Hand-over after the visit to the arm maker

The customer is a specialist builder of light robot arms, sold through dealers. They want a rotary joint actuator: one complete unit with motor, reducer, holding brake, position sensing and drive electronics, hollow through the middle. Today they assemble joints from loose parts, and dealers can't repair them. A dealer must be able to change the electronics without opening the gearing.

**Volume:** 1,500 a year. A premium product: precision and size come before piece price, but cost still matters.

**Performance**
- 11 N m rated, 23 N m peak; must survive 30 N m momentarily
- 480 degrees/s top speed, endless turning
- 48 V supply, 60 W rated, CAN bus
- Carries 3.7 kg at 0.3 m in any attitude, with no outside bearing
- Holds 15 N m with the supply cut
- No play to be felt at the end of a 0.3 m link
- Knows its output angle at switch-on, without moving

**Room**
- Nothing outside 70 mm diameter; at most 80 mm long, its own connectors included but not the harness plugs
- At most 850 g
- A 10 mm cable bundle passes straight through

**Their existing links**
- Fixed link: 70 mm socket, six M3 screws on 62.5 mm, entering 10 mm. Its seat lies 9 mm behind the tip of the output pilot. Midway between the screws it has six free pockets, 5.5 mm across and 3 mm deep.
- Moving link: pilots of 54 mm and 30 mm, the smaller 1.5 mm high. On 49 mm: four 2.5 mm dowels entering 6 mm, and eight M2.5 screws entering 10 mm, 15 degrees each side of the dowels.
- Harness: XT30 (2+2), chained from joint to joint, plugged in at the rear.

**Environment:** indoors, dry, 0 to 40 °C. No grease may reach the cables or the links.

**Our means:** turning, milling, grinding and gear cutting in house; casting, moulding, sheet metal, heat treatment, plating and board assembly nearby; catalogue suppliers for bearings, motors and seals.

## Design

## What the joint has to carry

- Payload: 3.7 kg × 9.81 × 0.3 m = 10.9 N m. With the axis level this is drive torque; with it upright it tilts the output bearing.
- The structure must take 30 N m. The motor only has to make 23.
- 11 N m at 480 degrees/s (8.38 rad/s) is 92 W. Rated torque and top speed therefore can't come together on 60 W.

## Reduction around a 12 mm hole

A 10 mm bundle gets a 12 mm bore. A tube and a motor shaft surround it, so any central gear starts at about 18 mm diameter.

| Choice | At the brief's limits | Verdict |
|---|---|---|
| Direct drive | A 50 mm motor with a 9 mm stack gives 0.33 N m. At 66 mm that grows by about (66/50)³ = 2.3, so 11 N m needs a stack of about 130 mm | too long |
| Planetary | Sun 18, ring 50: 1 + 50/18 = 3.8 a stage, so three stages for about 50, each adding play | too loose |
| Strain wave | 100 and 102 teeth, one stage, a cup 17.7 mm long | chosen |

The links decide which member turns: the fixed one bolts on outside, the moving one inside. So the flexspline's brim is clamped to the frame and the ring gear is the output. The ratio is 102/2 = 51, and the motor turns at 80 × 51 = 4,080 rpm.

## An output bearing inside the bolt circle

The M3 threads reach in to 59.5 mm diameter. A 6810 ball bearing (50 × 65 × 7) runs into them. A 6809 has a 45 mm bore, which leaves 0.8 mm of metal over tooth roots at 43.4 mm, and tilting loads need two of them.

I cut a crossed roller race straight into outer ring and ring gear: 40 rollers of 3 × 2.9 mm on 52.6 mm. About 20 share the tilt, so the worst one carries 10,900/(10 × 26.3 × 0.707) = 59 N. On 1.88 mm of raceway that is √(59 × 115,000/(π × 1.88 × 1.5)) = 875 MPa, against a usual static limit of 4,000. Both rings stay whole, and the rollers enter through a 4.5 mm side hole closed by a pinned plug.

## Teeth and the thin cup

The module is 0.4 and the cam lifts by 0.4 mm. At the long axis the teeth engage 0.56 mm deep; at the short axis they pass 0.24 mm clear. With at least five teeth a lobe, 30 N m puts 30,000/21.1/10 = 142 N on each.

The wall is 0.155 mm thick. Shear at 30 N m is 30,000 × 2/(π × 40.15² × 0.155) = 76 MPa. The 0.12 mm diaphragm may come out at 0.08, which gives 30,000 × 2/(π × 46² × 0.08) = 113 MPa. Bending by the wave is estimated at 300 MPa, against a fatigue limit of about 530 when polished. This needs a life test.

Six M2.5 screws clamp ring, brim and housing together. At 1.1 N m each pulls 1.1/(0.2 × 0.0025) = 2,200 N. With friction of 0.13 they hold 6 × 2,200 × 0.13 × 0.03125 = 54 N m. The screw heads stand 2.5 mm above the mounting face, in the link's free pockets, so the ring needs no counterbores.

## Torque budget

| | Needed at output | Available |
|---|---|---|
| Motor, rated | 11 N m | (0.33 − 0.01) × 51 × 0.75 = 12.2 |
| Motor, peak | 23 N m | (0.75 − 0.01) × 51 × 0.75 = 28 |
| Brim clamp | 30 N m | 54 |
| Brake | 15 N m | 0.4 × 51 = 20 |

The 0.01 N m is the shaft seal's drag; 75% is the assumed gear efficiency. The brake sits on the motor shaft, where 15 N m has shrunk to 0.29. It is a spring-applied disc brake of 42 × 8 mm. The shaft runs in a 6705, which locates it, and a 6704, which floats on a wave spring.

## Two angles at the rear

One motor turn is only 7.1 degrees of output, so a motor encoder alone leaves 51 possible positions at switch-on. A steel tube brings the output angle back through the hollow shaft. Motor and output each carry a magnetic nonius disc, one on each side of a shared encoder board, read across 0.4 mm.

The tube's joint with the aluminium plate is bonded and cured at 80 °C. Once cooler, the plate grips the steel.

## Materials and processes

At 1,500 a year, casting tools would save little, because the housings' seats, pilots and joint faces would need cutting anyway. Everything structural is cut from bar or tube.

| Piece | Material | Process, and what it asks |
|---|---|---|
| Outer ring, filling plug | 100Cr6 | turned, race hardened; plug pinned in while the race is ground |
| Ring gear | 42CrMo4 | turned, broached, race hardened and ground; open run-out under the teeth |
| Flexspline | 42CrMo4 | turned and hobbed while thick, then bored thin and polished |
| Cam, motor shaft, output tube | 42CrMo4 | turned; cam oval and shaft flats milled; seats ground |
| Output plate | 7075-T6 | turned, anodised; dowel holes reamed together with its ring gear |
| Motor housing, brake housing, rear cover | 6061-T6 | turned, milled, anodised; rounded pocket corners |
| Magnet carriers | 6061-T6 | turned, fine threads |
| Boards | FR4 | etched, reflowed; driver six layers, encoder four |
| Thermal pad | silicone | die cut |
| Bore sleeve | PA6 | turned; a push fit in the cover |

Bought: frameless motor, flexible bearing 30 × 40 × 6, ball bearings, brake, rollers, seals, encoder discs, connectors and screws.

## Leads, heat and grease

No lead crosses the moving joint. Three phase leads and two thermistor leads run down one channel of the brake housing, the brake's two down another. Their plugs enter the driver board from the side after it is screwed down.

The output tube ends 0.7 mm in front of the driver board. Behind it, a moving cable could rub through on the board and short 48 V. A fixed plastic sleeve in the rear cover therefore lines the bore through the board, up to 0.4 mm from the tube. It keeps the 12 mm bore, and its collar is shut in between the cover's floor and the board.

Six MOSFETs of 12 mΩ lose 3 × 4.8² × 0.012 = 0.8 W in conduction at peak current. They give it to the cover through the pad.

A lip seal closes the output and another runs between cam and tube. Three O-rings close the static joints. Toward the motor, the sealed main bearing and a 0.2 mm gap hold the grease back.

## Assembly and dealer service

1. Main bearing, retaining ring and stator go into the motor housing, then the shaft with its rotor, then the brake housing.
2. From the front: flexspline, cam with its bearing, shaft seal.
3. Ring gear, outer ring and rollers are built aside, lowered over the greased teeth while the shaft is turned, and bolted down.
4. Plate and tube follow, set by pins in the dowel holes.
5. From the rear: brake, encoder, driver, then the cover with its sleeve.

A dealer reaches the driver by two cover screws, three board screws and two plugs. The gear space stays shut.

## Check against the brief

| Target | Verdict |
|---|---|
| 11 and 23 N m | met on paper, 12.2 and 28; heating to be tested |
| 30 N m momentary | shear 76 MPa in the wall and up to 113 in the diaphragm, clamp 54 N m; tooth jumping and fatigue to be tested |
| 480 degrees/s | not shown: 0.30 to 0.33 N m at 2.4 A rms means 44 to 48 V of back-EMF at 4,080 rpm, so a faster winding must be chosen, its higher current checked against the 5 A phase plug and the MOSFETs, then tested; at 11 N m, 60 W allows less than 40 rpm |
| 48 V, 60 W, CAN | sockets, MOSFETs and capacitor are drawn; CAN transceiver, controller, gate driver and overvoltage comparator aren't in the model yet; long running at 60 W to be tested |
| 3.7 kg at 0.3 m | met on paper for the payload alone: 10.9 of 11 N m, and 59 N from tilt on the worst roller; the link's own weight must come off the 3.7 kg, which the customer hasn't agreed to yet |
| Hold 15 N m unpowered | met, 20 N m |
| No felt play | no backlash in the teeth by design; with the brake closed, its disc's play on the flats gives 0.1/3.66/51 × 300 = 0.16 mm, so that fit must be closed up or sprung; to be tested |
| Angle at switch-on, endless turning | met by the unit; cables through the bore would twist, so their routing must be settled with the customer |
| 70 mm diameter, 80 mm long | met, 70 and 71.7 to the sockets' tips; the harness plugs stand out behind |
| 850 g | met, 760 g |
| 10 mm bundle | met, 12 mm bore |
| Links and harness | met: pilots 70, 54 and 30 mm, seat at 9 mm, screws entering 10 mm, heads 4.5 × 2.5 mm in the pockets; two XT30 (2+2) at the rear |
| Indoors, dry, 0 to 40 °C | suits the open slots; heating at 40 °C to be tested |
| Grease kept in | to be tested |
| Electronics changed with gearing shut | met; for the encoder board, the output's disc carrier comes off first |
| 1,500 a year, cost | suits the processes; not costed, to be done before release |

Weak spots:

- The cover has open slots, and the bore is open to the electronics through the 0.4 mm gap between tube and sleeve. The unit isn't splashproof.
- Under load the cup is drawn toward the output plate, by an estimated 0.3 mm at 30 N m, out of a 0.4 mm gap. This must be measured, and the gap widened if the last 0.1 mm doesn't cover the tolerances.
- There is no braking resistor. The arm's supply must absorb the energy; above 64 V the bridge shuts off and the brake closes. If the customer's supply can't, a resistor must be added; we have yet to ask.
- There is no separate stop input; cutting the supply closes the brake. Whether that suffices for their arm is an open question to the customer.

design.py (build123d, millimetres) builds the pieces and their assembly, and ends with product, the parts list, where each made piece names the folder of its shop programs. Its other words: bodies: what moves as one, the first standing still; joins: how the copies of a body hold; joints: a tree, each at 0 in the pose drawn; couples: gears, screws, belts and cables; cables: drawn only; order: each copy with the way it comes from, and how far; show: about six seconds of the product at work; stands: false if it is held, hung or bolted down; mounted: what a wall, door or bench holds; bends: pressed aside as the other moves; part_of: the larger machine; yearly: how many are made in a year; spec: the ratings, loads, sizes and flows of such a product; drives: what moves each axis; tools: tool points with their payload; tolerances: datums, sizes and fits that matter, by piece. Part 1 of 2:

FILE: design.py
"""Hollow-shaft rotary joint actuator, 70 mm: strain wave gear 51 to 1, frameless motor, brake, two encoders, CAN driver."""

import math

from build123d import *


# ---------------------------------------------------------------- outside
LENGTH, BODY_LENGTH = 71.68, 68.75  # with and without the bus sockets
MOUNT_DEPTH, HEAD_LENGTH = 9, 20.5  # pilot's top to mounting face, and on to the flange's shoulder
RING_D, OUTPUT_D, PILOT_D, BORE_D = 70, 54, 30, 12
PILOT_H, PLATE_T, RING_H, BRIM_T = 1.5, 3.5, 11, 3
BRIM_D, BAND_D, BARREL_D = 69.8, 59.8, 59
BAND_END, HOUSING_L, BRAKE_HOUSING_L = 17, 28, 9.5
FLANGE_T = HEAD_LENGTH - RING_H - BRIM_T

# heights above the sockets' tips
Z_GEAR_TOP = LENGTH - PILOT_H - PLATE_T
Z_MOUNT = LENGTH - MOUNT_DEPTH
Z_RING = Z_MOUNT - RING_H
Z_HOUSING = Z_RING - BRIM_T
Z_SEAM = Z_HOUSING - HOUSING_L
Z_BACK = LENGTH - BODY_LENGTH
COVER_H = Z_SEAM - BRAKE_HOUSING_L - Z_BACK

# ---------------------------------------------------------------- fits and screws
EDGE, LEAD, POCKET_R = 0.2, 0.3, 1.6  # broken edge, lead-in, corner of a milled pocket
SLIP, BOND, CLOSE_BOND, SEAT, GRIP_FIT = 0.03, 0.04, 0.02, 0.01, 0.03  # pilots, bonded seats, those that also centre, bearing rings, plugs
CLOSE_SLIP = 0.01  # the three pilots between cam and ring gear, which centre the cam within about 0.025
PILOT_LIMITS, SMALL_PILOT_LIMITS, DOWEL_LIMITS = [-0.03, 0], [-0.02, 0], [-0.004, 0.002]
DIAPHRAGM_LIMIT = 0.02  # each way, on both faces of the flexspline's diaphragm
PITCH = {2: 0.4, 2.5: 0.45, 3: 0.5}
CLEAR = {2: 2.2, 2.5: 2.6}
HEAD_D = {2: 3.8, 2.5: 4.5}
DRILL_ON = 3  # pitches drilled past a blind thread
POINT = 140  # drill point
PIN_D = 2
FINE_PITCH, RELIEF_W, RELIEF_DEPTH = 0.5, 1, 0.35  # threads of the magnet carriers
CORD, CORD_GROOVE_W, CORD_GROOVE_DEPTH, CORD_LAND = 0.8, 1.05, 0.6, 0.55  # O-rings
CORD_LEAD, CORD_LEAD_ANGLE, CORD_LEAD_R = 0.3, 20, 0.3  # ISO 3601-2 lead-in for the brim's O-ring, whose squeeze is 0.2
CORD_LEAD_L = CORD_LEAD / math.tan(math.radians(CORD_LEAD_ANGLE))


def ring_of(pcd, count, start=0):
    """Centres of evenly spaced holes."""
    return [polar(pcd / 2, start + 360 * k / count) for k in range(count)]


def polar(r, angle, across=0):
    """The point r out along angle, and across to the left of that line."""
    c, s = math.cos(math.radians(angle)), math.sin(math.radians(angle))
    return r * c - across * s, r * s + across * c


# mounting face of the fixed link: pilot 70 h7, 6 x M3 on 62.5
RING_PCD, MOUNT_THREAD, MOUNT_THREAD_DEPTH, RING_SCREW, RING_SCREW_L = 62.5, 3, 10, 2.5, 20
MOUNT_HOLES, RING_SCREWS = ring_of(RING_PCD, 6), ring_of(RING_PCD, 6, 30)
# face of the moving link: pilots 54 and 30, 8 x M2.5 and 4 dowel holes 2.5 on 49
OUTPUT_PCD, OUTPUT_THREAD, OUTPUT_THREAD_DEPTH, DOWEL_D, DOWEL_DEPTH, DOWEL_ANGLE, BOLT_OFFSET = 49, 2.5, 10, 2.51, 6, 45, 15
DOWEL_HOLES = ring_of(OUTPUT_PCD, 4, DOWEL_ANGLE)
OUTPUT_HOLES = ring_of(OUTPUT_PCD, 4, DOWEL_ANGLE - BOLT_OFFSET) + ring_of(OUTPUT_PCD, 4, DOWEL_ANGLE + BOLT_OFFSET)
PLATE_SCREWS, PLATE_SCREW_L, PLATE_SINK_D, PLATE_THREAD_DEPTH = ring_of(OUTPUT_PCD, 4), 8, 4.5, 5.6  # ISO 15065 countersinks
SUNK_HEAD_H = 1.2  # ISO 7046 M2, whose cone would reach 4.4 at the head's top
PLATE_SCREW_SUNK = (PLATE_SINK_D - 2) / 2 - SUNK_HEAD_H

# ---------------------------------------------------------------- strain wave gear
MODULE, FLEX_TEETH, RING_TEETH, PRESSURE_ANGLE = 0.4, 100, 102, 20
SHIFT, RING_SHIFT = 2.25, 2.27  # a stock hob, shifted, for module 0.42
RATIO = RING_TEETH / (RING_TEETH - FLEX_TEETH)  # flexspline held, ring gear turning with the cam
WAVE = MODULE * (RING_TEETH - FLEX_TEETH) / 2  # the cam's lift; five to eight teeth a lobe then lie flank on flank, without backlash
MESH_DEPTH, ROOT_ROOM = 1.4 * MODULE, 0.25 * MODULE
FLEX_TIP_D, FLEX_ROOT_D = MODULE * (FLEX_TEETH + 2 * SHIFT + 1.5), MODULE * (FLEX_TEETH + 2 * SHIFT - 2.5)
RING_TIP_D, RING_ROOT_D = FLEX_TIP_D + 2 * (WAVE - MESH_DEPTH), FLEX_TIP_D + 2 * (WAVE + ROOT_ROOM)
WAVE_BORE, WAVE_OD, WAVE_W, WAVE_RING_T, WAVE_BALL, WAVE_BALLS = 30, 40, 6, 0.9, 3.5, 23
FLEX_L, FLEX_SUNK, TOOTH_W, TOOTH_RAMP = 16.5, 1.2, 5, 1.1  # the mouth above the housing's face, and the diaphragm under it
BALL_Z = FLEX_L - WAVE_W / 2
# The cup cones, and lifts its teeth 0.35 at their inner end and 0.48 at the mouth: they taper toward the mouth, and the ring's tips toward the inner end.
MOUTH_RELIEF, TIP_RELIEF, TIP_RELIEF_L = 0.08, 0.11, 1.5
# The wave bends the knee to and fro with 300 MPa, against a fatigue limit of 530 polished and 410 as turned; 30 N m adds 80 in shear.
FLEX_WALL, DIAPHRAGM_T, KNEE_R, ROOT_R, DIAPHRAGM_TAPER = 0.15, 0.12, 0.8, 0.5, (42, 46)
BRIM_BORE, BRIM_PILOT_D = 57.4, 59
FLEX_KNEE, FLEX_FLOOR = FLEX_WALL - FLEX_SUNK, DIAPHRAGM_T - FLEX_SUNK

# ---------------------------------------------------------------- crossed roller bearing
RACE_D, RACE_Z, RACE_GAP, RACE_PLAY = 52.6, 4.35, 0.6, 0.01  # height from the outer ring's underside
ROLLER_D, ROLLER_L, ROLLERS = 3, 2.9, 40  # rollers are picked by size to take up the play
SPACER_D, SPACER_T = 2.8, 1.1  # they leave 0.6 of the whole race free
RACE_HALF = (ROLLER_D + RACE_PLAY) / math.sqrt(2)  # half the diagonal of the square raceway
OIL_GROOVE_W, OIL_GROOVE_SPAN = 1, 4.4  # grease and grinding relief at the roots of the vees
GEAR_LIFT, GEAR_STEP, GEAR_RELIEF_D, RING_SPIGOT_L = 1.3, 6.5, 44.6, 3.5
GEAR_H = Z_GEAR_TOP - Z_RING - GEAR_LIFT
GEAR_TEETH_END = FLEX_L - TOOTH_W - BRIM_T - GEAR_LIFT
LIP_SEAL_OD, LIP_SEAL_W, LIP_SEAL_Z, RING_STEP_D, RING_STEP = 57.6, 2.5, 8.3, 55, 7.5  # the lip runs 1.1 above the end of the ground land
PLUG_D, PLUG_ANGLE, PLUG_SUNK, PLUG_PIN_R, PLUG_PIN_L, PLUG_PIN_IN = 4.5, 135, 0.1, 32, 12, 7.5
PLUG_FACE = RING_D / 2 - PLUG_SUNK
PLUG_L = PLUG_FACE - (RACE_D + RACE_GAP) / 2
PLUG_PIN = polar(PLUG_PIN_R, PLUG_ANGLE)
PLUG_PIN_HOLE = 2.1  # the pilots centre brim and housing, and the pin only clocks them

# ---------------------------------------------------------------- output plate and tube
SPIGOT_D, SPIGOT_L, PLATE_RECESS_D, PLATE_RECESS = 45.1, 0.8, 41.6, 0.9  # the recess clears the flexspline's mouth, which the wave's thrust draws toward it
PLATE_SEAT, PLATE_NOSE_D, PLATE_NOSE_L = SPIGOT_L + CORD_GROOVE_DEPTH, SPIGOT_D - 2 * CORD_GROOVE_W, SPIGOT_L + CORD_GROOVE_DEPTH / 2
TUBE_SEAT_D, TUBE_NOSE, TUBE_COLLAR_D, TUBE_COLLAR_T, TUBE_LAND_L, TUBE_D, TUBE_THREAD = 15, 3.2, 17.6, 0.8, 5, 14.6, 14
Z_TUBE = Z_GEAR_TOP + PLATE_RECESS

# ---------------------------------------------------------------- motor, shaft and cam
MAIN_BEARING, REAR_BEARING = (25, 32, 4), (20, 27, 4)  # 6705 locates the shaft, 6704 floats: bore, outside, width
SHAFT_SEAL = (15, 24, 4)  # in the cam, on the output tube
CLIP_BORE, CLIP_T, CLIP_GROOVE_D, CLIP_GROOVE_W = 29.7, 0.64, 33, 0.74  # light spiral retaining ring for a 32 bore
STATOR_D, STACK_L, WINDING_H, STATOR_BORE, STATOR_RIM, SLOTS = 50, 9, 3, 35, 1.6, 18
ROTOR_BORE, ROTOR_OVER, AIR_GAP, POLES = 26, 1, 0.6, 20
ROTOR_L = STACK_L + 2 * ROTOR_OVER
WINDING_ROOM = 0.7
BOSS_D, BOSS_H, MAIN_Z, BOSS_LIP_D, BOSS_LIP_H, PARTITION_T, GREASE_GAP = 38, 8.7, 3, 30, 0.3, 1.2, 0.2  # from the housing's face
WELL_Z = -FLEX_SUNK - CORD_GROOVE_DEPTH
PARTITION_Z, CLIP_Z = WELL_Z - PARTITION_T, MAIN_Z + MAIN_BEARING[2] + SLIP
STACK_TOP = PARTITION_Z - WINDING_ROOM - WINDING_H
Z_MAIN, Z_STACK = Z_HOUSING + MAIN_Z, Z_HOUSING + STACK_TOP - STACK_L
Z_ROTOR = Z_STACK - ROTOR_OVER
SHAFT_BORE, SHAFT_COLLAR_D, SHAFT_SHOULDER_D, SHAFT_SHOULDER_T = 15.6, 27, 22, 0.5
SHAFT_TAIL_D, SHAFT_TAIL_L, SHAFT_FLATS, SHAFT_THREAD, SHAFT_THREAD_L = 19.8, 4.5, 18.4, 18, 3.4
Z_REAR = Z_ROTOR - SHAFT_SHOULDER_T - REAR_BEARING[2]
Z_TAIL = Z_REAR - SHAFT_TAIL_L
Z_CAM = Z_MAIN + MAIN_BEARING[2]
CAM_HUB_D, CAM_HUB_H, CAM_COLLAR_D, CAM_NOSE_D, CAM_LEAD_L, CAM_PILOT_L, CAM_WEB_Z, CAM_RECESS_D, CAM_ROOM = 27.2, 2.5, 32, 28.6, 1.8, 1.5, 3.6, 21, 0.5
CAM_H, CAM_SEAT_Z = Z_TUBE - TUBE_COLLAR_T - CAM_ROOM - Z_CAM, Z_HOUSING + FLEX_L - WAVE_W - Z_CAM
CAM_SEAL_Z = CAM_H - SHAFT_SEAL[2]
CAM_SCREWS, CAM_SCREW_L, CAM_THREAD_DEPTH = ring_of(19.8, 4, 45), 6, 4.8
SPRING_OD, SPRING_ID, SPRING_T, SPRING_H = 26.6, 22.8, 0.3, 1.2

# ---------------------------------------------------------------- rear end; its pieces lie turned, with the cover screws on their x axis
REAR_ANGLE = -75
REAR_BOSS_D, REAR_LIP_T, REAR_WALL_T, CAVITY_D = 31, 0.7, 3.7, 43
Z_BRAKE = Z_REAR - SPRING_H - REAR_LIP_T
COVER_BORE, RIM_H, RIM_BORE, RIM_RELIEF, POST_D = 56, 1.5, 54, 3.2, 5
RIM_Z = -BRAKE_HOUSING_L - RIM_H
HOUSING_PCD, HOUSING_SCREW_L, HOUSING_SCREW_GRIP, HOUSING_THREAD_DEPTH, HEAD_BORE_D = 53.5, 8, 3, 6, 4.1
HOUSING_SCREW_ANGLE, HOUSING_PIN_ANGLE, HOUSING_PIN_L = 35, 205, 6
HOUSING_PIN_HOLE = 2.1  # the spigot centres the brake housing, and the pin only clocks it
HOUSING_SCREWS, HOUSING_PIN = ring_of(HOUSING_PCD, 3, HOUSING_SCREW_ANGLE), polar(HOUSING_PCD / 2, HOUSING_PIN_ANGLE)
PHASE_ANGLE, LEAD_ANGLE, CHANNEL_IN, CHANNEL_OUT, CHANNEL_R = 135, 322, 19.5, 26.7, 2.75  # cable ways
CHANNELS = [(PHASE_ANGLE, 13), (LEAD_ANGLE, 7)]  # the motor's and the brake's: angle, width
POST_ANGLE, EAR_ANGLE, BRIDGE_ANGLE = 45, 105, 225

# brake
BRAKE_D, BRAKE_L, BRAKE_BORE, BRAKE_FLANGE_T, BRAKE_DISC_D, BRAKE_DISC_T, BRAKE_HUB_D, BRAKE_HUB_L = 42, 8, 27, 0.8, 32.5, 1.2, 23, 1.8
BRAKE_DISC_PLAY = 0.1  # it slides on the shaft's flats
ARMATURE_T, BRAKE_GAP, BRAKE_SLEEVE_D, BRAKE_SCREW_L, BRAKE_GRIP = 1.2, 0.1, 3.6, 10, 6.6
BRAKE_SCREWS = ring_of(37, 3, POST_ANGLE)

# boards
DRIVER_D, DRIVER_T, DRIVER_BORE, ENCODER_D, ENCODER_T, ENCODER_BORE, BOARD_GAP, BOARD_R = 54.6, 1.6, 14.4, 42.4, 1, 15.4, 4, 1
BOARD_NOTCH_W, LEAD_NOTCH_R, EAR_D, EAR_ROOM, BOARD_THREAD_DEPTH, DRIVER_SCREW_L, ENCODER_SCREW_L = 7, 23.5, 6, 0.3, 5.2, 6, 5
DRIVER_SCREWS, ENCODER_SCREWS = ring_of(48.6, 3, POST_ANGLE), ring_of(47, 3, EAR_ANGLE)
Z_DRIVER_TOP = Z_SEAM + RIM_Z
Z_DRIVER, Z_ENCODER = Z_DRIVER_TOP - DRIVER_T, Z_DRIVER_TOP + BOARD_GAP
# two dowels pass through both boards, and guide the driver before the mezzanine connector meets
BOARD_PINS, BOARD_PIN_L, BOARD_PIN_IN, BOARD_PIN_HOLE, PIN_EAR_D = [polar(24.6, angle) for angle in (18, 265)], 12, 4.2, 2.05, 4.4
FET_W, FET_H, FET_ROW_R, FET_PITCH = 3.3, 1, 18.5, 4.2
FET_ACROSS = [(k - 2.5) * FET_PITCH for k in range(6)]
PAD_L, PAD_W, PAD_R, PAD_T, PAD_SQUEEZE, PAD_SUNK, PAD_ROOM = 25, 4, 1, 1.5, 0.3, 0.4, 0.2
MEZZANINE_R, MEZZANINE_ANGLE, MEZZANINE_L, MEZZANINE_W, MEZZANINE_H = 17.7, 114, 4.7, 3.8, 2.2
CAN_D, CAN_L, CAN_PITCH, CAN_LEAD_D, CAN_LEAD_L, CAN_R, CAN_ANGLE = 8, 11.5, 3.5, 0.6, 1.5, 23.1, 74  # the bus capacitor, lying; in its sleeve it may be 8.5 across
CAN_SPAN, CAN_ROOM, CAN_END_ROOM = CAN_L + CAN_LEAD_L + CAN_LEAD_D, 0.35, 0.8
CAN_ROOM_W = CAN_D + 2 * CAN_ROOM
CAN_PINS = [(side * CAN_PITCH / 2, CAN_SPAN / 2 - CAN_LEAD_D) for side in (-1, 1)]
# Both sockets lie on the driver's rear face with their mouths outward, so the plugs go in, in full view, after it is screwed down.
PLUG_BACK_R = 22.5
PHASE_PITCH, PHASE_POLES, PHASE_L, PHASE_W, PHASE_SOCKET_H, PHASE_MATED_H = 2, 6, 16, 2, 7.5, 8.5  # Pico-Lock: three phases, a free pole, the thermistor
LEAD_PITCH, LEAD_L, LEAD_W, LEAD_SOCKET_H, LEAD_MATED_H = 1, 4, 2.9, 4.25, 6.3  # JST SH: the brake
PHASE_ACROSS = [(k - (PHASE_POLES - 1) / 2) * PHASE_PITCH for k in range(PHASE_POLES)]
THERMISTOR_R, THERMISTOR_ACROSS, THERMISTOR_SIZE = 21.4, -3.5, (1.6, 2, 1.2)
PIN_PLAY, PIN_OUT = 0.2, 0.7  # solder pins in their holes, and past the board

# Encoders: each shaft has a steel-backed nonius disc, with tracks of 32 and 31 pole pairs, on its own side of the board.
# The field of the 1.28 poles dies away within the board, so under 1% of it reaches the other disc's sensor.
MAGNET_BORE, MAGNET_D, MAGNET_T = 17, 29.6, 1
SENSOR_R, SENSOR_W, SENSOR_H, SENSOR_GAP, SENSOR_ANGLES = 11.24, 5, 0.9, 0.4, (204, 294)  # iC-MU, midway between the tracks: motor, output
Z_MOTOR_MAGNET = Z_ENCODER + ENCODER_T + SENSOR_H + SENSOR_GAP
Z_OUTPUT_MAGNET = Z_ENCODER - SENSOR_H - SENSOR_GAP - MAGNET_T
MOTOR_CARRIER_D, MOTOR_CARRIER_H, MOTOR_CARRIER_BORE_L = 25, Z_TAIL - Z_MOTOR_MAGNET, SHAFT_THREAD_L + RELIEF_W + EDGE
OUTPUT_CARRIER_D, OUTPUT_CARRIER_HUB_D, OUTPUT_CARRIER_H, CARRIER_FLANGE_T, KEY_SLOT_W, KEY_SLOT_DEPTH = 18.4, 16, 3, 1, 2, 0.6
Z_OUTPUT_CARRIER = Z_OUTPUT_MAGNET - CARRIER_FLANGE_T

# bus sockets: XT30 (2+2), power pins 5 apart
BUS_W, BUS_L, BUS_R, BUS_WALL, BUS_FLOOR, BUS_AT = 5.2, 13.7, 0.6, 0.5, 2, (16.6, 2.7)
BUS_SOCKETS = [(BUS_AT[0] + side * BUS_W / 2, BUS_AT[1]) for side in (-1, 1)]
BUS_POWER_PINS, BUS_POWER_D, BUS_SIGNAL_PINS, BUS_SIGNAL_D, BUS_DIVIDER_Y, BUS_PIN_SUNK = [(0, 4.3), (0, -0.7)], 1.8, [(-1, -4.8), (1, -4.8)], 0.6, -3, 0.6

# rear cover
COVER_CHAMFER = 1
COVER_FLOOR_T, COVER_POCKET_D, COVER_POST_D, COVER_POST_H, HEAT_STEP_R = 1.5, 55.6, 6.4, COVER_H - RIM_H, 15.4
COVER_STEP = Z_DRIVER - FET_H - PAD_T + PAD_SQUEEZE + PAD_SUNK - Z_BACK
COVER_PCD, COVER_SCREW_L, NOTCH_W, NOTCH_DEPTH = 50.6, 8, 4.5, 2.1
COVER_SCREWS = ring_of(COVER_PCD, 2)
LAMP_ANGLE, LAMP_NOTCH_R, LAMP_NOTCH_W, LAMP_NOTCH_DEPTH = 245, 26.5, 3.2, 3.6
SLOT_W, SLOT_L, SLOT_R, WINDOW_PLAY = 1.5, 5.8, 0.55, 0.15
FIVE_SLOTS = [(-0.7 + 2.54 * k, 18.5) for k in range(5)]
THREE_SLOTS = [(2.8 + 2.8 * k, -14) for k in range(3)]
# the sleeve keeps the user's cables off the driver; its gap is to the output tube, its collar's room to the board
SLEEVE_D, SLEEVE_COLLAR_D, SLEEVE_GAP, SLEEVE_ROOM = 13.6, 16, 0.4, 0.2


# ---------------------------------------------------------------- turned outlines: (diameter, height, chamfer), top to bottom
class Round(float):
    """A corner radius in place of a chamfer."""


def vee(side, z):
    """One ring's half of the raceway; side is 1 for the outer ring, -1 for the inner."""
    land, neck = RACE_HALF - RACE_GAP / 2, OIL_GROOVE_W / 2
    steps = [(RACE_GAP, land), (2 * (RACE_HALF - neck), neck), (OIL_GROOVE_SPAN, neck)]
    return [(RACE_D + side * d, z + h) for d, h in steps] + [(RACE_D + side * d, z - h) for d, h in reversed(steps)]


PLATE_OUT = [(PILOT_D, PLATE_T + PILOT_H, EDGE), (PILOT_D, PLATE_T), (OUTPUT_D, PLATE_T, 0.1), (OUTPUT_D, 0, EDGE),
             (SPIGOT_D - SLIP, 0), (SPIGOT_D - SLIP, -SPIGOT_L, 0.1), (PLATE_NOSE_D, -SPIGOT_L), (PLATE_NOSE_D, -PLATE_NOSE_L, 0.1)]
PLATE_IN = [(BORE_D, PLATE_T + PILOT_H, LEAD), (BORE_D, PLATE_RECESS + TUBE_NOSE + 0.1), (TUBE_SEAT_D, PLATE_RECESS + TUBE_NOSE + 0.1),
            (TUBE_SEAT_D, PLATE_RECESS, LEAD), (PLATE_RECESS_D, PLATE_RECESS), (PLATE_RECESS_D, -PLATE_NOSE_L, LEAD)]

TUBE_END, TUBE_LAND_END = Z_OUTPUT_CARRIER - Z_TUBE, -TUBE_COLLAR_T - TUBE_LAND_L
TUBE_OUT = [(TUBE_SEAT_D - CLOSE_BOND, TUBE_NOSE, LEAD), (TUBE_SEAT_D - CLOSE_BOND, 0), (TUBE_COLLAR_D, 0, 0.1), (TUBE_COLLAR_D, -TUBE_COLLAR_T, 0.1),
            (SHAFT_SEAL[0], -TUBE_COLLAR_T), (SHAFT_SEAL[0], TUBE_LAND_END), (TUBE_D, TUBE_LAND_END - 1),
            (TUBE_D, TUBE_END + OUTPUT_CARRIER_H), (TUBE_THREAD, TUBE_END + OUTPUT_CARRIER_H), (TUBE_THREAD, TUBE_END, LEAD)]
TUBE_IN = [(BORE_D, TUBE_NOSE, EDGE), (BORE_D, TUBE_END, EDGE)]
TUBE_GROOVE = (TUBE_THREAD - 2 * RELIEF_DEPTH, TUBE_END + OUTPUT_CARRIER_H - RELIEF_W, RELIEF_W)  # root diameter, lower wall, width

GEAR_RACE = vee(-1, RACE_Z - GEAR_LIFT)
GEAR_OUT = [(OUTPUT_D, GEAR_H, LEAD), (OUTPUT_D, GEAR_STEP, EDGE), (RACE_D - RACE_GAP, GEAR_STEP), *GEAR_RACE, (RACE_D - RACE_GAP, 0, LEAD)]
GEAR_IN = [(SPIGOT_D, GEAR_H, EDGE), (SPIGOT_D, GEAR_H - PLATE_SEAT), (RING_TIP_D, GEAR_H - PLATE_SEAT), (RING_TIP_D, GEAR_TEETH_END + TIP_RELIEF_L),
           (RING_TIP_D + 2 * TIP_RELIEF, GEAR_TEETH_END), (GEAR_RELIEF_D, GEAR_TEETH_END - 0.7), (GEAR_RELIEF_D, 0, LEAD)]

RING_RACE, RING_SPIGOT_D = vee(1, RACE_Z), BRIM_BORE - CLOSE_SLIP
RING_OUT = [(RING_D, RING_H, LEAD), (RING_D, 0, LEAD), (RING_SPIGOT_D, 0), (RING_SPIGOT_D, -RING_SPIGOT_L, LEAD)]
RING_IN = [(LIP_SEAL_OD, RING_H, EDGE), (LIP_SEAL_OD, LIP_SEAL_Z), (RING_STEP_D, LIP_SEAL_Z, EDGE), (RING_STEP_D, RING_STEP),
           (RACE_D + RACE_GAP, RING_STEP, EDGE), *RING_RACE, (RACE_D + RACE_GAP, -RING_SPIGOT_L, LEAD)]
RING_GROOVE = (BRIM_BORE - 2 * CORD_GROOVE_DEPTH, CORD_LAND - RING_SPIGOT_L, CORD_GROOVE_W)

FLEX_BAND = [(FLEX_TIP_D - 2 * MOUTH_RELIEF, FLEX_L, 0.1), (FLEX_TIP_D, BALL_Z), (FLEX_TIP_D, FLEX_L - TOOTH_W)]
FLEX_CORD_LEAD = [(BRIM_BORE, BRIM_T - CORD_LEAD_L, Round(CORD_LEAD_R)), (BRIM_BORE + 2 * CORD_LEAD, BRIM_T, Round(CORD_LEAD_R))]
FLEX_SHELL = [(WAVE_OD + 2 * FLEX_WALL, FLEX_L - TOOTH_W - TOOTH_RAMP), (WAVE_OD + 2 * FLEX_WALL, FLEX_KNEE, Round(KNEE_R)),
              *zip(DIAPHRAGM_TAPER, (FLEX_KNEE, FLEX_FLOOR)), (BRIM_BORE, FLEX_FLOOR, Round(ROOT_R)), *FLEX_CORD_LEAD]
FLEX_BRIM = [(BRIM_D, BRIM_T, EDGE), (BRIM_D, 0, EDGE), (BRIM_PILOT_D - CLOSE_SLIP, 0), (BRIM_PILOT_D - CLOSE_SLIP, -FLEX_SUNK, EDGE)]
FLEX_OUT = [*FLEX_BAND, *FLEX_SHELL, *FLEX_BRIM]
FLEX_IN = [(WAVE_OD - SEAT, FLEX_L, 0.1), (WAVE_OD - SEAT, -FLEX_SUNK, Round(KNEE_R + FLEX_WALL))]

CAM_OUT = [(CAM_NOSE_D, CAM_H), (CAM_COLLAR_D, CAM_H - CAM_LEAD_L), (CAM_COLLAR_D, CAM_HUB_H, EDGE), (CAM_HUB_D, CAM_HUB_H), (CAM_HUB_D, 0, 0.1)]
CAM_IN = [(SHAFT_SEAL[1], CAM_H, LEAD), (SHAFT_SEAL[1], CAM_SEAL_Z), (CAM_RECESS_D, CAM_SEAL_Z, EDGE), (CAM_RECESS_D, CAM_WEB_Z),
          (SHAFT_BORE, CAM_WEB_Z, EDGE), (SHAFT_BORE, CAM_PILOT_L, EDGE),
          (MAIN_BEARING[0] + SEAT + CLOSE_SLIP, CAM_PILOT_L), (MAIN_BEARING[0] + SEAT + CLOSE_SLIP, 0, EDGE)]

SHAFT_TOP, SHAFT_ROTOR, SHAFT_REAR, SHAFT_TAIL = MAIN_BEARING[2] + CAM_PILOT_L, Z_ROTOR - Z_MAIN, Z_REAR - Z_MAIN, Z_TAIL - Z_MAIN
SHAFT_END, SHAFT_FLAT_L = SHAFT_TAIL - SHAFT_THREAD_L, 3
SHAFT_OUT = [(MAIN_BEARING[0] + SEAT, SHAFT_TOP, LEAD), (MAIN_BEARING[0] + SEAT, 0), (SHAFT_COLLAR_D, 0, EDGE),
             (SHAFT_COLLAR_D, SHAFT_ROTOR + ROTOR_L, 0.1), (ROTOR_BORE - BOND, SHAFT_ROTOR + ROTOR_L), (ROTOR_BORE - BOND, SHAFT_ROTOR, LEAD),
             (SHAFT_SHOULDER_D, SHAFT_ROTOR), (SHAFT_SHOULDER_D, SHAFT_ROTOR - SHAFT_SHOULDER_T, 0.1), (REAR_BEARING[0] + SEAT, SHAFT_ROTOR - SHAFT_SHOULDER_T),
             (REAR_BEARING[0] + SEAT, SHAFT_REAR), (SHAFT_TAIL_D, SHAFT_REAR - 0.5), (SHAFT_TAIL_D, SHAFT_TAIL, EDGE),
             (SHAFT_THREAD, SHAFT_TAIL), (SHAFT_THREAD, SHAFT_END, LEAD)]
SHAFT_IN = [(SHAFT_BORE, SHAFT_TOP, LEAD), (SHAFT_BORE, SHAFT_END, EDGE)]
SHAFT_GROOVE = (SHAFT_THREAD - 2 * RELIEF_DEPTH, SHAFT_TAIL - RELIEF_W, RELIEF_W)

WINDING_BORE, PARTITION_BORE = STATOR_D - 2 * (STATOR_RIM - WINDING_ROOM), SHAFT_COLLAR_D + 2 * GREASE_GAP
HOUSING_WELL = [(BOSS_D, WELL_Z), (BRIM_PILOT_D, WELL_Z), (BRIM_PILOT_D, 0, EDGE)]
HOUSING_BARREL = [(RING_D, 0, EDGE), (RING_D, -FLANGE_T, 0.5), (BAND_D, -FLANGE_T), (BAND_D, -BAND_END + 0.2), (BARREL_D, -BAND_END - 0.2), (BARREL_D, -HOUSING_L, LEAD)]
HOUSING_OUT = [(BOSS_D, BOSS_H, LEAD), *HOUSING_WELL, *HOUSING_BARREL]
# the lip behind the main bearing takes the cam's pull, and the sealed bearing and the narrow gap behind it keep the grease from the motor
HOUSING_IN = [(MAIN_BEARING[1], BOSS_H, LEAD), (MAIN_BEARING[1], MAIN_Z), (BOSS_LIP_D, MAIN_Z), (BOSS_LIP_D, MAIN_Z - BOSS_LIP_H),
              (PARTITION_BORE, MAIN_Z - BOSS_LIP_H, EDGE), (PARTITION_BORE, PARTITION_Z, LEAD), (WINDING_BORE, PARTITION_Z),
              (WINDING_BORE, STACK_TOP), (STATOR_D + BOND, STACK_TOP), (STATOR_D + BOND, -HOUSING_L, LEAD)]
HOUSING_GROOVE = (CLIP_GROOVE_D, CLIP_Z + CLIP_T - CLIP_GROOVE_W, CLIP_GROOVE_W)

REAR_TOP, REAR_WALL, EAR_Z = Z_REAR + REAR_BEARING[2] - Z_SEAM, Z_BRAKE - Z_SEAM, Z_ENCODER + ENCODER_T - Z_SEAM
BRAKE_HOUSING_OUT = [(REAR_BOSS_D, REAR_TOP, EDGE), (REAR_BOSS_D, REAR_WALL + REAR_WALL_T), (STATOR_D + BOND - SLIP, REAR_WALL + REAR_WALL_T, 0.5),
                     (STATOR_D + BOND - SLIP, 0), (BARREL_D, 0, LEAD), (BARREL_D, -BRAKE_HOUSING_L, 0.1),
                     (COVER_BORE - SLIP, -BRAKE_HOUSING_L), (COVER_BORE - SLIP, RIM_Z, LEAD)]
BRAKE_HOUSING_IN = [(REAR_BEARING[1] + SEAT, REAR_TOP, LEAD), (REAR_BEARING[1] + SEAT, REAR_WALL + REAR_LIP_T), (SHAFT_SHOULDER_D, REAR_WALL + REAR_LIP_T, 0.1),
                    (SHAFT_SHOULDER_D, REAR_WALL, 0.1), (CAVITY_D, REAR_WALL), (CAVITY_D, RIM_Z, EDGE)]

COVER_OUT = [(BARREL_D, COVER_H, 0.1), (BARREL_D, 0, COVER_CHAMFER)]
COVER_IN = [(COVER_BORE, COVER_H, LEAD), (COVER_BORE, COVER_POST_H), (SLEEVE_D + 4 * EDGE, COVER_POST_H), (SLEEVE_D + 4 * EDGE, COVER_FLOOR_T + EDGE),
            (SLEEVE_D, COVER_FLOOR_T - EDGE), (SLEEVE_D, 0, EDGE)]  # the pocket's floor cuts the cone, and leaves a broken edge

SLEEVE_TOP, SLEEVE_COLLAR_TOP = Z_OUTPUT_CARRIER - SLEEVE_GAP - Z_BACK, Z_DRIVER - SLEEVE_ROOM - Z_BACK
SLEEVE_OUT = [(SLEEVE_D, SLEEVE_TOP, EDGE), (SLEEVE_D, SLEEVE_COLLAR_TOP), (SLEEVE_COLLAR_D, SLEEVE_COLLAR_TOP, EDGE), (SLEEVE_COLLAR_D, COVER_FLOOR_T),
              (SLEEVE_D + GRIP_FIT, COVER_FLOOR_T), (SLEEVE_D + GRIP_FIT, 0, EDGE)]
SLEEVE_IN = [(BORE_D, SLEEVE_TOP, EDGE), (BORE_D, 0, LEAD)]

MAGNET_SEAT_D, MOTOR_CARRIER_FLOOR = MAGNET_BORE - CLOSE_BOND, MOTOR_CARRIER_H - MOTOR_CARRIER_BORE_L
MOTOR_CARRIER_OUT = [(MOTOR_CARRIER_D, MOTOR_CARRIER_H, LEAD), (MOTOR_CARRIER_D, MAGNET_T, EDGE), (MAGNET_SEAT_D, MAGNET_T), (MAGNET_SEAT_D, 0, EDGE)]
MOTOR_CARRIER_IN = [(SHAFT_THREAD, MOTOR_CARRIER_H), (SHAFT_THREAD, MOTOR_CARRIER_FLOOR), (SHAFT_BORE, MOTOR_CARRIER_FLOOR, EDGE), (SHAFT_BORE, 0, 0.1)]
MOTOR_CARRIER_GROOVE = (SHAFT_THREAD + EDGE, MOTOR_CARRIER_FLOOR + EDGE, RELIEF_W)
OUTPUT_CARRIER_OUT = [(OUTPUT_CARRIER_HUB_D, OUTPUT_CARRIER_H, 0.1), (OUTPUT_CARRIER_HUB_D, CARRIER_FLANGE_T + MAGNET_T), (MAGNET_SEAT_D, CARRIER_FLANGE_T + MAGNET_T, EDGE),
                      (MAGNET_SEAT_D, CARRIER_FLANGE_T), (OUTPUT_CARRIER_D, CARRIER_FLANGE_T, 0.1), (OUTPUT_CARRIER_D, 0, EDGE)]
OUTPUT_CARRIER_IN = [(TUBE_THREAD, OUTPUT_CARRIER_H), (TUBE_THREAD, 0)]


# ---------------------------------------------------------------- sketches and holes
def half_section(outside, inside):
    """The section of a turned piece on one side of its axis, with its chamfers and radii."""
    corners = [*outside, *reversed(inside)]
    with BuildSketch(Plane.XZ) as section:
        Polygon(*[(d / 2, z) for d, z, *_ in corners], align=None)
        for d, z, size in (c for c in corners if len(c) == 3):
            corner = section.vertices().sort_by_distance((d / 2, z, 0))[0]
            (fillet if isinstance(size, Round) else chamfer)(corner, size)
    return section.sketch


def plain_section(bore, outside, low, high, edge=0):
    """The section of a plain ring."""
    broken = (edge,) if edge else ()
    return half_section([(outside, high, *broken), (outside, low, *broken)], [(bore, high, *broken), (bore, low, *broken)])


def groove_section(groove, open_d):
    root, low, width = groove
    return plain_section(*sorted((root, open_d)), low, low + width)


def drill_section(d, depth):
    """A blind hole down from z = 0, with the drill's point."""
    with BuildSketch(Plane.XZ) as section:
        Polygon((0, 0), (d / 2, 0), (d / 2, -depth), (0, -depth - d / 2 / math.tan(math.radians(POINT / 2))), align=None)
    return section.sketch


def blind_hole(d, depth):
    with BuildPart(mode=Mode.PRIVATE) as hole:
        revolve(drill_section(d, depth), Axis.Z)
    return hole.part


def tapped_hole(d, depth):
    """A blind thread down from z = 0, with the tap drill's hole under it."""
    with BuildPart(mode=Mode.PRIVATE) as hole:
        revolve(drill_section(d - PITCH[d], depth + DRILL_ON * PITCH[d]), Axis.Z)
        Cylinder(d / 2, depth, align=HANG)
    return hole.part


def down(points, z):
    """Places for holes and screws that go down from height z."""
    return [Location((x, y, z)) for x, y in points]


def up(points, z):
    """Places for holes and screws that go up from height z."""
    return [Location((x, y, z), (180, 0, 0)) for x, y in points]


def flank_angle(teeth, shift, d):
    """From the middle of a flexspline's tooth, or of a ring gear's gap, to its involute flank at diameter d."""
    involute, angle = lambda a: math.tan(a) - a, math.radians(PRESSURE_ANGLE)
    at_d = math.acos(MODULE * teeth * math.cos(angle) / d)
    return math.degrees((math.pi / 2 + 2 * shift * math.tan(angle)) / teeth + involute(angle) - involute(at_d))


def gap_outline(flank):
    """One gap between teeth, on +x, from three (diameter, angle) points of its flank."""
    with BuildSketch() as gap:
        with BuildLine():
            left, right = [ThreePointArc(*[polar(d / 2, side * angle) for d, angle in flank]) for side in (1, -1)]
            Line(left @ 0, right @ 0)
            Line(left @ 1, right @ 1)
        make_face()
    return gap.sketch


FLEX_FLANK = [(d, 180 / FLEX_TEETH - flank_angle(FLEX_TEETH, SHIFT, d)) for d in (FLEX_ROOT_D, (FLEX_ROOT_D + FLEX_TIP_D) / 2, FLEX_TIP_D + 0.1)]
RING_FLANK = [(d, flank_angle(RING_TEETH, RING_SHIFT, d)) for d in (RING_TIP_D - 0.1, (RING_TIP_D + RING_ROOT_D) / 2, RING_ROOT_D)]
STAND, HANG = (Align.CENTER, Align.CENTER, Align.MIN), (Align.CENTER, Align.CENTER, Align.MAX)


def cam_outline(d):
    """A circle of diameter d as the cam bends it."""
    with BuildSketch() as outline:
        Ellipse(d / 2 + WAVE, d / 2 - WAVE)
    return outline.sketch


def channel_outlines(start=CHANNEL_IN, end=CHANNEL_OUT, corner=CHANNEL_R):
    with BuildSketch() as outlines:
        for angle, width in CHANNELS:
            with Locations(Location(polar((start + end) / 2, angle), angle)):
                RectangleRounded(end - start, width, corner)
    return outlines.sketch


def can_room_outline(r=CAN_R):
    with BuildSketch() as outline:
        with Locations(Location(polar(r, CAN_ANGLE), CAN_ANGLE)):
            RectangleRounded(CAN_ROOM_W, CAN_SPAN + 2 * CAN_END_ROOM, POCKET_R)
    return outline.sketch


def tab_outlines(points, width, inward):
    """Round-ended tabs or notches on the points, which run radially inward or outward."""
    with BuildSketch() as outlines:
        for x, y in points:
            with Locations(Location((x, y), math.degrees(math.atan2(y, x)))):
                Circle(width / 2)
                Rectangle(6, width, align=(Align.MAX if inward else Align.MIN, Align.CENTER))
    return outlines.sketch


def ear_outlines(room):
    """The encoder board's ears for its screws and dowels, or their seats."""
    return tab_outlines(ENCODER_SCREWS, EAR_D + 2 * room, inward=True) + tab_outlines(BOARD_PINS, PIN_EAR_D + 2 * room, inward=True)


def rim_relief_outline():
    """The face inside the rim is sunk, and leaves three round-ended posts for the driver and two for the cover."""
    posts = tab_outlines(DRIVER_SCREWS + COVER_SCREWS, POST_D, inward=False)
    with BuildSketch() as outline:
        Circle(RIM_BORE / 2)
        add(posts, mode=Mode.SUBTRACT)
        offset(amount=-POCKET_R)
        offset(amount=POCKET_R)
    return outline.sketch


def cover_pocket_outline(deep):
    """Room for the driver between the screws' posts; the deep part leaves a step that takes the bridge's heat."""
    posts = tab_outlines(COVER_SCREWS, COVER_POST_D, inward=False)
    with BuildSketch() as outline:
        Circle(COVER_POCKET_D / 2)
        add(posts, mode=Mode.SUBTRACT)
        if deep:
            with Locations(Location(polar(HEAT_STEP_R, BRIDGE_ANGLE), BRIDGE_ANGLE)):
                Rectangle(BARREL_D, BARREL_D, align=(Align.MIN, Align.CENTER), mode=Mode.SUBTRACT)
        fillet([v for v in outline.vertices() if math.isclose(math.hypot(v.X, v.Y), COVER_POCKET_D / 2)], POCKET_R)
    return outline.sketch


def cover_openings():
    with BuildSketch() as outlines:
        with Locations(*FIVE_SLOTS, *THREE_SLOTS):
            RectangleRounded(SLOT_W, SLOT_L, SLOT_R)
        with Locations(BUS_AT):
            RectangleRounded(2 * BUS_W + 2 * WINDOW_PLAY, BUS_L + 2 * WINDOW_PLAY, BUS_R + WINDOW_PLAY)
    return outlines.sketch


def pad_seat_outline():
    with BuildSketch() as outline:
        with Locations(Location(polar(FET_ROW_R, BRIDGE_ANGLE), BRIDGE_ANGLE)):
            RectangleRounded(PAD_W + 2 * PAD_ROOM, PAD_L + 2 * PAD_ROOM, PAD_R + PAD_ROOM)
    return outline.sketch


def driver_outline():
    notches = tab_outlines(COVER_SCREWS, BOARD_NOTCH_W, inward=False) + channel_outlines(LEAD_NOTCH_R, DRIVER_D, BOARD_R)
    with BuildSketch() as outline:
        Circle(DRIVER_D / 2)
        Circle(DRIVER_BORE / 2, mode=Mode.SUBTRACT)
        add(notches, mode=Mode.SUBTRACT)
        fillet([v for v in outline.vertices() if math.isclose(math.hypot(v.X, v.Y), DRIVER_D / 2) and notches.distance_to(v) < 0.01], BOARD_R)
    return outline.sketch


def encoder_outline():
    ears, notch = ear_outlines(0), can_room_outline()
    with BuildSketch() as outline:
        Circle(ENCODER_D / 2)
        add(ears)
        fillet([v for v in outline.vertices() if math.isclose(math.hypot(v.X, v.Y), ENCODER_D / 2) and ears.distance_to(v) < 0.01], BOARD_R / 2)
        add(notch, mode=Mode.SUBTRACT)
        Circle(ENCODER_BORE / 2, mode=Mode.SUBTRACT)
    return outline.sketch


# ---------------------------------------------------------------- made pieces
def make_output_plate():
    with BuildPart() as plate:
        revolve(half_section(PLATE_OUT, PLATE_IN), Axis.Z)
        with Locations(*down(OUTPUT_HOLES, PLATE_T)):
            CounterSinkHole(CLEAR[OUTPUT_THREAD] / 2, CLEAR[OUTPUT_THREAD] / 2 + EDGE, counter_sink_angle=90)  # the link's screws clamp the plate onto the ring gear
        with Locations(*down(DOWEL_HOLES, PLATE_T)):
            CounterSinkHole(DOWEL_D / 2, DOWEL_D / 2 + EDGE, counter_sink_angle=90)
        with Locations(*down(PLATE_SCREWS, PLATE_T)):
            CounterSinkHole(CLEAR[2] / 2, PLATE_SINK_D / 2, counter_sink_angle=90)
    return plate.part


def make_output_tube():
    with BuildPart() as tube:
        revolve(half_section(TUBE_OUT, TUBE_IN), Axis.Z)
        revolve(groove_section(TUBE_GROOVE, TUBE_D), Axis.Z, mode=Mode.SUBTRACT)
    return tube.part


def make_ring_gear():
    gap = gap_outline(RING_FLANK)
    with BuildPart() as gear:
        revolve(half_section(GEAR_OUT, GEAR_IN), Axis.Z)
        with BuildSketch():
            with PolarLocations(0, RING_TEETH):
                add(gap)
        extrude(amount=GEAR_H, mode=Mode.SUBTRACT)
        with Locations(*down(OUTPUT_HOLES, GEAR_H)):
            add(tapped_hole(OUTPUT_THREAD, OUTPUT_THREAD_DEPTH - PLATE_T), mode=Mode.SUBTRACT)
        with Locations(*down(PLATE_SCREWS, GEAR_H)):
            add(tapped_hole(2, PLATE_THREAD_DEPTH), mode=Mode.SUBTRACT)
        with Locations(*down(DOWEL_HOLES, GEAR_H)):
            add(blind_hole(DOWEL_D, DOWEL_DEPTH - PLATE_T + 0.6), mode=Mode.SUBTRACT)
    return gear.part


def make_outer_ring():
    with BuildPart() as ring:
        revolve(half_section(RING_OUT, RING_IN), Axis.Z)
        revolve(groove_section(RING_GROOVE, BRIM_BORE), Axis.Z, mode=Mode.SUBTRACT)
        with Locations(*down(MOUNT_HOLES, RING_H)):
            Hole((MOUNT_THREAD - PITCH[MOUNT_THREAD]) / 2)
            Hole(MOUNT_THREAD / 2, MOUNT_THREAD_DEPTH)
        with Locations(*down(RING_SCREWS, RING_H)):
            Hole(CLEAR[RING_SCREW] / 2)
        with Locations(Plane((0, 0, RACE_Z), z_dir=(*polar(1, PLUG_ANGLE), 0))):
            Cylinder(PLUG_D / 2, RING_D, align=STAND, mode=Mode.SUBTRACT)  # the rollers go in here
        with Locations(*up([PLUG_PIN], 0)):
            add(blind_hole(PIN_D, PLUG_PIN_IN + 0.8), mode=Mode.SUBTRACT)
    return ring.part


def make_filling_plug():
    """Closes the outer race, and is ground with it; the origin is the middle of its outer face."""
    with BuildPart() as plug:
        with Locations(Plane.YZ):
            Cylinder((PLUG_D - SEAT) / 2, PLUG_L, align=HANG)
        chamfer(plug.edges().filter_by(GeomType.CIRCLE).sort_by(Axis.X)[-1], EDGE)
        with Locations((-PLUG_FACE, 0, 0)):
            add(raceway(), mode=Mode.SUBTRACT)
        with Locations((PLUG_PIN_R - PLUG_FACE, 0, 0)):
            Hole(PIN_D / 2)
    return plug.part


def raceway():
    with BuildPart(mode=Mode.PRIVATE) as race:
        revolve(half_section(vee(1, 0), [(RACE_D, RACE_HALF), (RACE_D, -RACE_HALF)]), Axis.Z)
    return race.part


def flexspline_gap():
    gap = gap_outline(FLEX_FLANK)
    with BuildPart(mode=Mode.PRIVATE) as cut:
        loft([Pos(-sunk, 0, z) * gap for sunk, z in ((0, FLEX_L - TOOTH_W - TOOTH_RAMP), (0, BALL_Z), (MOUTH_RELIEF, FLEX_L))], ruled=True)
    return cut.part


def make_flexspline():
    """Drawn round, as it is made; fitted, the wave bearing pushes its teeth into the ring gear's at two places and draws them clear between"""
    gap = flexspline_gap()
    with BuildPart() as spline:
        revolve(half_section(FLEX_OUT, FLEX_IN), Axis.Z)
        with PolarLocations(0, FLEX_TEETH, 180 / FLEX_TEETH):
            add(gap, mode=Mode.SUBTRACT)
        with Locations(*down(RING_SCREWS, BRIM_T)):
            Hole(CLEAR[RING_SCREW] / 2)
        with Locations(*down([PLUG_PIN], BRIM_T)):
            Hole(PLUG_PIN_HOLE / 2)
    return spline.part


def make_cam():
    ellipse = cam_outline(WAVE_BORE - CLOSE_BOND)
    with BuildPart() as cam:
        revolve(half_section(CAM_OUT, CAM_IN), Axis.Z)
        with BuildSketch(Plane.XY.offset(CAM_SEAT_Z)):
            Circle(CAM_COLLAR_D)
            add(ellipse, mode=Mode.SUBTRACT)
        extrude(amount=CAM_H, mode=Mode.SUBTRACT)
        with Locations(*down(CAM_SCREWS, CAM_SEAL_Z)):
            CounterBoreHole(CLEAR[2] / 2, HEAD_BORE_D / 2, CAM_SEAL_Z - CAM_WEB_Z)
    return cam.part


def make_motor_shaft():
    with BuildPart() as shaft:
        revolve(half_section(SHAFT_OUT, SHAFT_IN), Axis.Z)
        revolve(groove_section(SHAFT_GROOVE, SHAFT_TAIL_D), Axis.Z, mode=Mode.SUBTRACT)
        with Locations((0, 0, SHAFT_TAIL)):
            with PolarLocations(SHAFT_FLATS / 2, 2):  # flats for the brake disc
                Box(2, SHAFT_TAIL_D, SHAFT_FLAT_L, align=(Align.MIN, Align.CENTER, Align.MIN), mode=Mode.SUBTRACT)
        with Locations(*down(CAM_SCREWS, SHAFT_TOP)):
            add(tapped_hole(2, CAM_THREAD_DEPTH), mode=Mode.SUBTRACT)
    return shaft.part


HOUSING_THREADS = [polar(x, REAR_ANGLE, y) for x, y in HOUSING_SCREWS]
HOUSING_DOWEL = polar(HOUSING_PCD / 2, HOUSING_PIN_ANGLE + REAR_ANGLE)
PLUG_PIN_DEPTH = PLUG_PIN_L - PLUG_PIN_IN - BRIM_T + 0.8
HOUSING_PIN_DEPTH, BOARD_PIN_DEPTH = HOUSING_PIN_L / 2 + 0.8, BOARD_PIN_IN + 0.6


def make_motor_housing():
    with BuildPart() as housing:
        revolve(half_section(HOUSING_OUT, HOUSING_IN), Axis.Z)
        revolve(groove_section(HOUSING_GROOVE, BOSS_LIP_D), Axis.Z, mode=Mode.SUBTRACT)
        with Locations(*down(RING_SCREWS, 0)):
            Hole(RING_SCREW / 2)
        with Locations(*down([PLUG_PIN], 0)):
            add(blind_hole(PLUG_PIN_HOLE, PLUG_PIN_DEPTH), mode=Mode.SUBTRACT)
        with Locations(*up(HOUSING_THREADS, -HOUSING_L)):
            add(tapped_hole(2, HOUSING_THREAD_DEPTH), mode=Mode.SUBTRACT)
        with Locations(*up([HOUSING_DOWEL], -HOUSING_L)):
            add(blind_hole(PIN_D, HOUSING_PIN_DEPTH), mode=Mode.SUBTRACT)
    return housing.part

def make_brake_housing():
    channels, relief, ears, can_room = channel_outlines(), rim_relief_outline(), ear_outlines(EAR_ROOM), can_room_outline()
    rim_gap = can_room_outline(RIM_BORE / 2)  # the rim is open beside the capacitor
    with BuildPart() as housing:
        revolve(half_section(BRAKE_HOUSING_OUT, BRAKE_HOUSING_IN), Axis.Z)
        extrude(channels, REAR_TOP, both=True, mode=Mode.SUBTRACT)
        for outline, depth in ((relief, RIM_RELIEF), (ears, EAR_Z - RIM_Z), (can_room, CAN_ROOM_W), (rim_gap, RIM_H)):
            with BuildSketch(Plane.XY.offset(RIM_Z)):
                add(outline)
            extrude(amount=depth, mode=Mode.SUBTRACT)
        with Locations(*up(HOUSING_SCREWS, RIM_Z)):
            CounterBoreHole(CLEAR[2] / 2, HEAD_BORE_D / 2, -RIM_Z - HOUSING_SCREW_GRIP)
        with Locations(*down(BRAKE_SCREWS, REAR_TOP)):
            Hole(2 / 2)
        with Locations(*up(DRIVER_SCREWS + COVER_SCREWS, RIM_Z), *up(ENCODER_SCREWS, EAR_Z)):
            add(tapped_hole(2, BOARD_THREAD_DEPTH), mode=Mode.SUBTRACT)
        with Locations(*down([HOUSING_PIN], 0)):
            add(blind_hole(HOUSING_PIN_HOLE, HOUSING_PIN_DEPTH), mode=Mode.SUBTRACT)
        with Locations(*up(BOARD_PINS, EAR_Z)):
            add(blind_hole(PIN_D, BOARD_PIN_DEPTH), mode=Mode.SUBTRACT)
    return housing.part


def make_rear_cover():
    room, pocket, pad_seat, openings = cover_pocket_outline(deep=False), cover_pocket_outline(deep=True), pad_seat_outline(), cover_openings()
    notches = tab_outlines(COVER_SCREWS, NOTCH_W, inward=False)
    lamp_notch = tab_outlines([polar(LAMP_NOTCH_R, LAMP_ANGLE)], LAMP_NOTCH_W, inward=False)
    with BuildPart() as cover:
        revolve(half_section(COVER_OUT, COVER_IN), Axis.Z)
        for outline, floor in ((room, COVER_STEP), (pocket, COVER_FLOOR_T), (pad_seat, COVER_STEP - PAD_SUNK)):
            with BuildSketch(Plane.XY.offset(floor)):
                add(outline)
            extrude(amount=COVER_H, mode=Mode.SUBTRACT)
        extrude(openings, COVER_H, mode=Mode.SUBTRACT)
        extrude(notches, NOTCH_DEPTH, mode=Mode.SUBTRACT)
        extrude(lamp_notch, LAMP_NOTCH_DEPTH, mode=Mode.SUBTRACT)
        with Locations(*down(COVER_SCREWS, 0)):
            Hole(CLEAR[2] / 2)
    return cover.part


def magnet_carrier(outside, inside, groove=None):
    with BuildPart() as carrier:
        revolve(half_section(outside, inside), Axis.Z)
        if groove:
            revolve(groove_section(groove, SHAFT_THREAD), Axis.Z, mode=Mode.SUBTRACT)
        Box(MAGNET_D, KEY_SLOT_W, KEY_SLOT_DEPTH, align=STAND, mode=Mode.SUBTRACT)  # for a slotted-nut key
    return carrier.part


def make_motor_magnet_carrier():
    return magnet_carrier(MOTOR_CARRIER_OUT, MOTOR_CARRIER_IN, MOTOR_CARRIER_GROOVE)


def make_output_magnet_carrier():
    return magnet_carrier(OUTPUT_CARRIER_OUT, OUTPUT_CARRIER_IN)


def make_bore_sleeve():
    with BuildPart() as sleeve:
        revolve(half_section(SLEEVE_OUT, SLEEVE_IN), Axis.Z)
    return sleeve.part


def make_thermal_pad():
    with BuildPart() as pad:
        with BuildSketch():
            RectangleRounded(PAD_W, PAD_L, PAD_R)
        extrude(amount=PAD_T)
    return pad.part


def make_driver_board():
    with BuildPart() as board:
        extrude(driver_outline(), DRIVER_T)
        with Locations(*DRIVER_SCREWS):
            Hole(CLEAR[2] / 2)
        with Locations(*BUS_SOCKETS):
            with Locations(*BUS_POWER_PINS):
                Hole((BUS_POWER_D + PIN_PLAY) / 2)
            with Locations(*BUS_SIGNAL_PINS):
                Hole((BUS_SIGNAL_D + PIN_PLAY) / 2)
        with Locations(Location(polar(CAN_R, CAN_ANGLE), CAN_ANGLE)):
            with Locations(*CAN_PINS):
                Hole((CAN_LEAD_D + PIN_PLAY) / 2)
        with Locations(*BOARD_PINS):
            Hole(BOARD_PIN_HOLE / 2)
    return board.part


def make_encoder_board():
    with BuildPart() as board:
        extrude(encoder_outline(), ENCODER_T)
        with Locations(*ENCODER_SCREWS):
            Hole(CLEAR[2] / 2)
        with Locations(*BOARD_PINS):
            Hole(BOARD_PIN_HOLE / 2)
    return board.part


# ---------------------------------------------------------------- bought pieces
def make_ring(bore, outside, width, edge=0):
    with BuildPart() as ring:
        revolve(plain_section(bore, outside, 0, width, edge), Axis.Z)
    return ring.part


def make_bearing_outer(bore, outside, width):
    """Outer ring with its race and both seals."""
    wall, pitch = (outside - bore) / 2, (outside + bore) / 2
    with BuildPart() as ring:
        revolve(plain_section(outside - 0.62 * wall, outside, 0, width, EDGE), Axis.Z)
        with Locations((0, 0, width / 2)):
            Torus(pitch / 2, 0.27 * wall + SEAT, mode=Mode.SUBTRACT)
        for low in (0.25, width - 0.55):
            revolve(plain_section(bore + 0.62 * wall + 0.04, outside - 0.5 * wall, low, low + 0.3), Axis.Z)
    return ring.part


def make_bearing_inner(bore, outside, width):
    """Inner ring with the balls."""
    wall, pitch = (outside - bore) / 2, (outside + bore) / 2
    with BuildPart() as ring:
        revolve(plain_section(bore, bore + 0.62 * wall, 0, width, EDGE), Axis.Z)
        with Locations((0, 0, width / 2)):
            with PolarLocations(pitch / 2, round(3 * pitch / wall)):
                Sphere(0.27 * wall)
    return ring.part


def make_wave_bearing_outer():
    """The thin outer ring stays with the flexspline, and is drawn round like it."""
    with BuildPart() as ring:
        revolve(plain_section(WAVE_OD - 2 * WAVE_RING_T, WAVE_OD, 0, WAVE_W, EDGE), Axis.Z)
        with Locations((0, 0, WAVE_W / 2)):
            Torus((WAVE_BORE + WAVE_OD) / 4, WAVE_BALL / 2, mode=Mode.SUBTRACT)
    return ring.part


def make_wave_bearing_inner():
    """Inner ring, balls and cage, oval as they sit on the cam; at the major axis the balls press WAVE into the outer ring."""
    pitch = (WAVE_BORE + WAVE_OD) / 2
    ring, cage = cam_outline(WAVE_BORE + 2 * WAVE_RING_T) - cam_outline(WAVE_BORE), cam_outline(pitch + 1.2) - cam_outline(pitch - 1.2)
    angles = [360 * k / WAVE_BALLS for k in range(WAVE_BALLS)]
    with BuildPart() as bearing:
        extrude(ring, WAVE_W)
        with BuildSketch(Plane.XY.offset(0.5)):
            add(cage)
        extrude(amount=1.5)
        with Locations(*[Location((*polar(pitch / 2 + WAVE * math.cos(math.radians(2 * a)), a), WAVE_W / 2), (0, 0, a + 90)) for a in angles]):
            Sphere(WAVE_BALL / 2)
    return bearing.part


def make_disc(d, length, edge):
    """A roller, a spacer or a dowel pin, standing on z = 0."""
    with BuildPart() as disc:
        Cylinder(d / 2, length, align=STAND)
        chamfer(disc.edges().filter_by(GeomType.CIRCLE), edge)
    return disc.part


def make_lip_seal(shaft, outside, width):
    """Air side on z = 0, the lip as it sits on the shaft."""
    shape = [(0.9, 0), (1, 0.08), (1, 0.92), (0.9, 1), (0.7, 1), (0.7, 0.3), (0.4, 0.3), (0.36, 0.85), (0.15, 0.85), (0, 0.66), (0, 0.58), (0.16, 0.25), (0.2, 0)]
    with BuildPart() as seal:
        with BuildSketch(Plane.XZ):
            Polygon(*[((shaft + a * (outside - shaft)) / 2, b * width) for a, b in shape], align=None)
        revolve(axis=Axis.Z)
    return seal.part


def make_retaining_ring():
    """Its two turns are drawn as one, open between the ends"""
    with BuildPart() as ring:
        revolve(plain_section(CLIP_BORE, CLIP_GROOVE_D, 0, CLIP_T), Axis.Z, 345)
    return ring.part


def make_o_ring(bore):
    with BuildPart() as ring:
        Torus((bore + CORD) / 2, CORD / 2)
    return ring.part
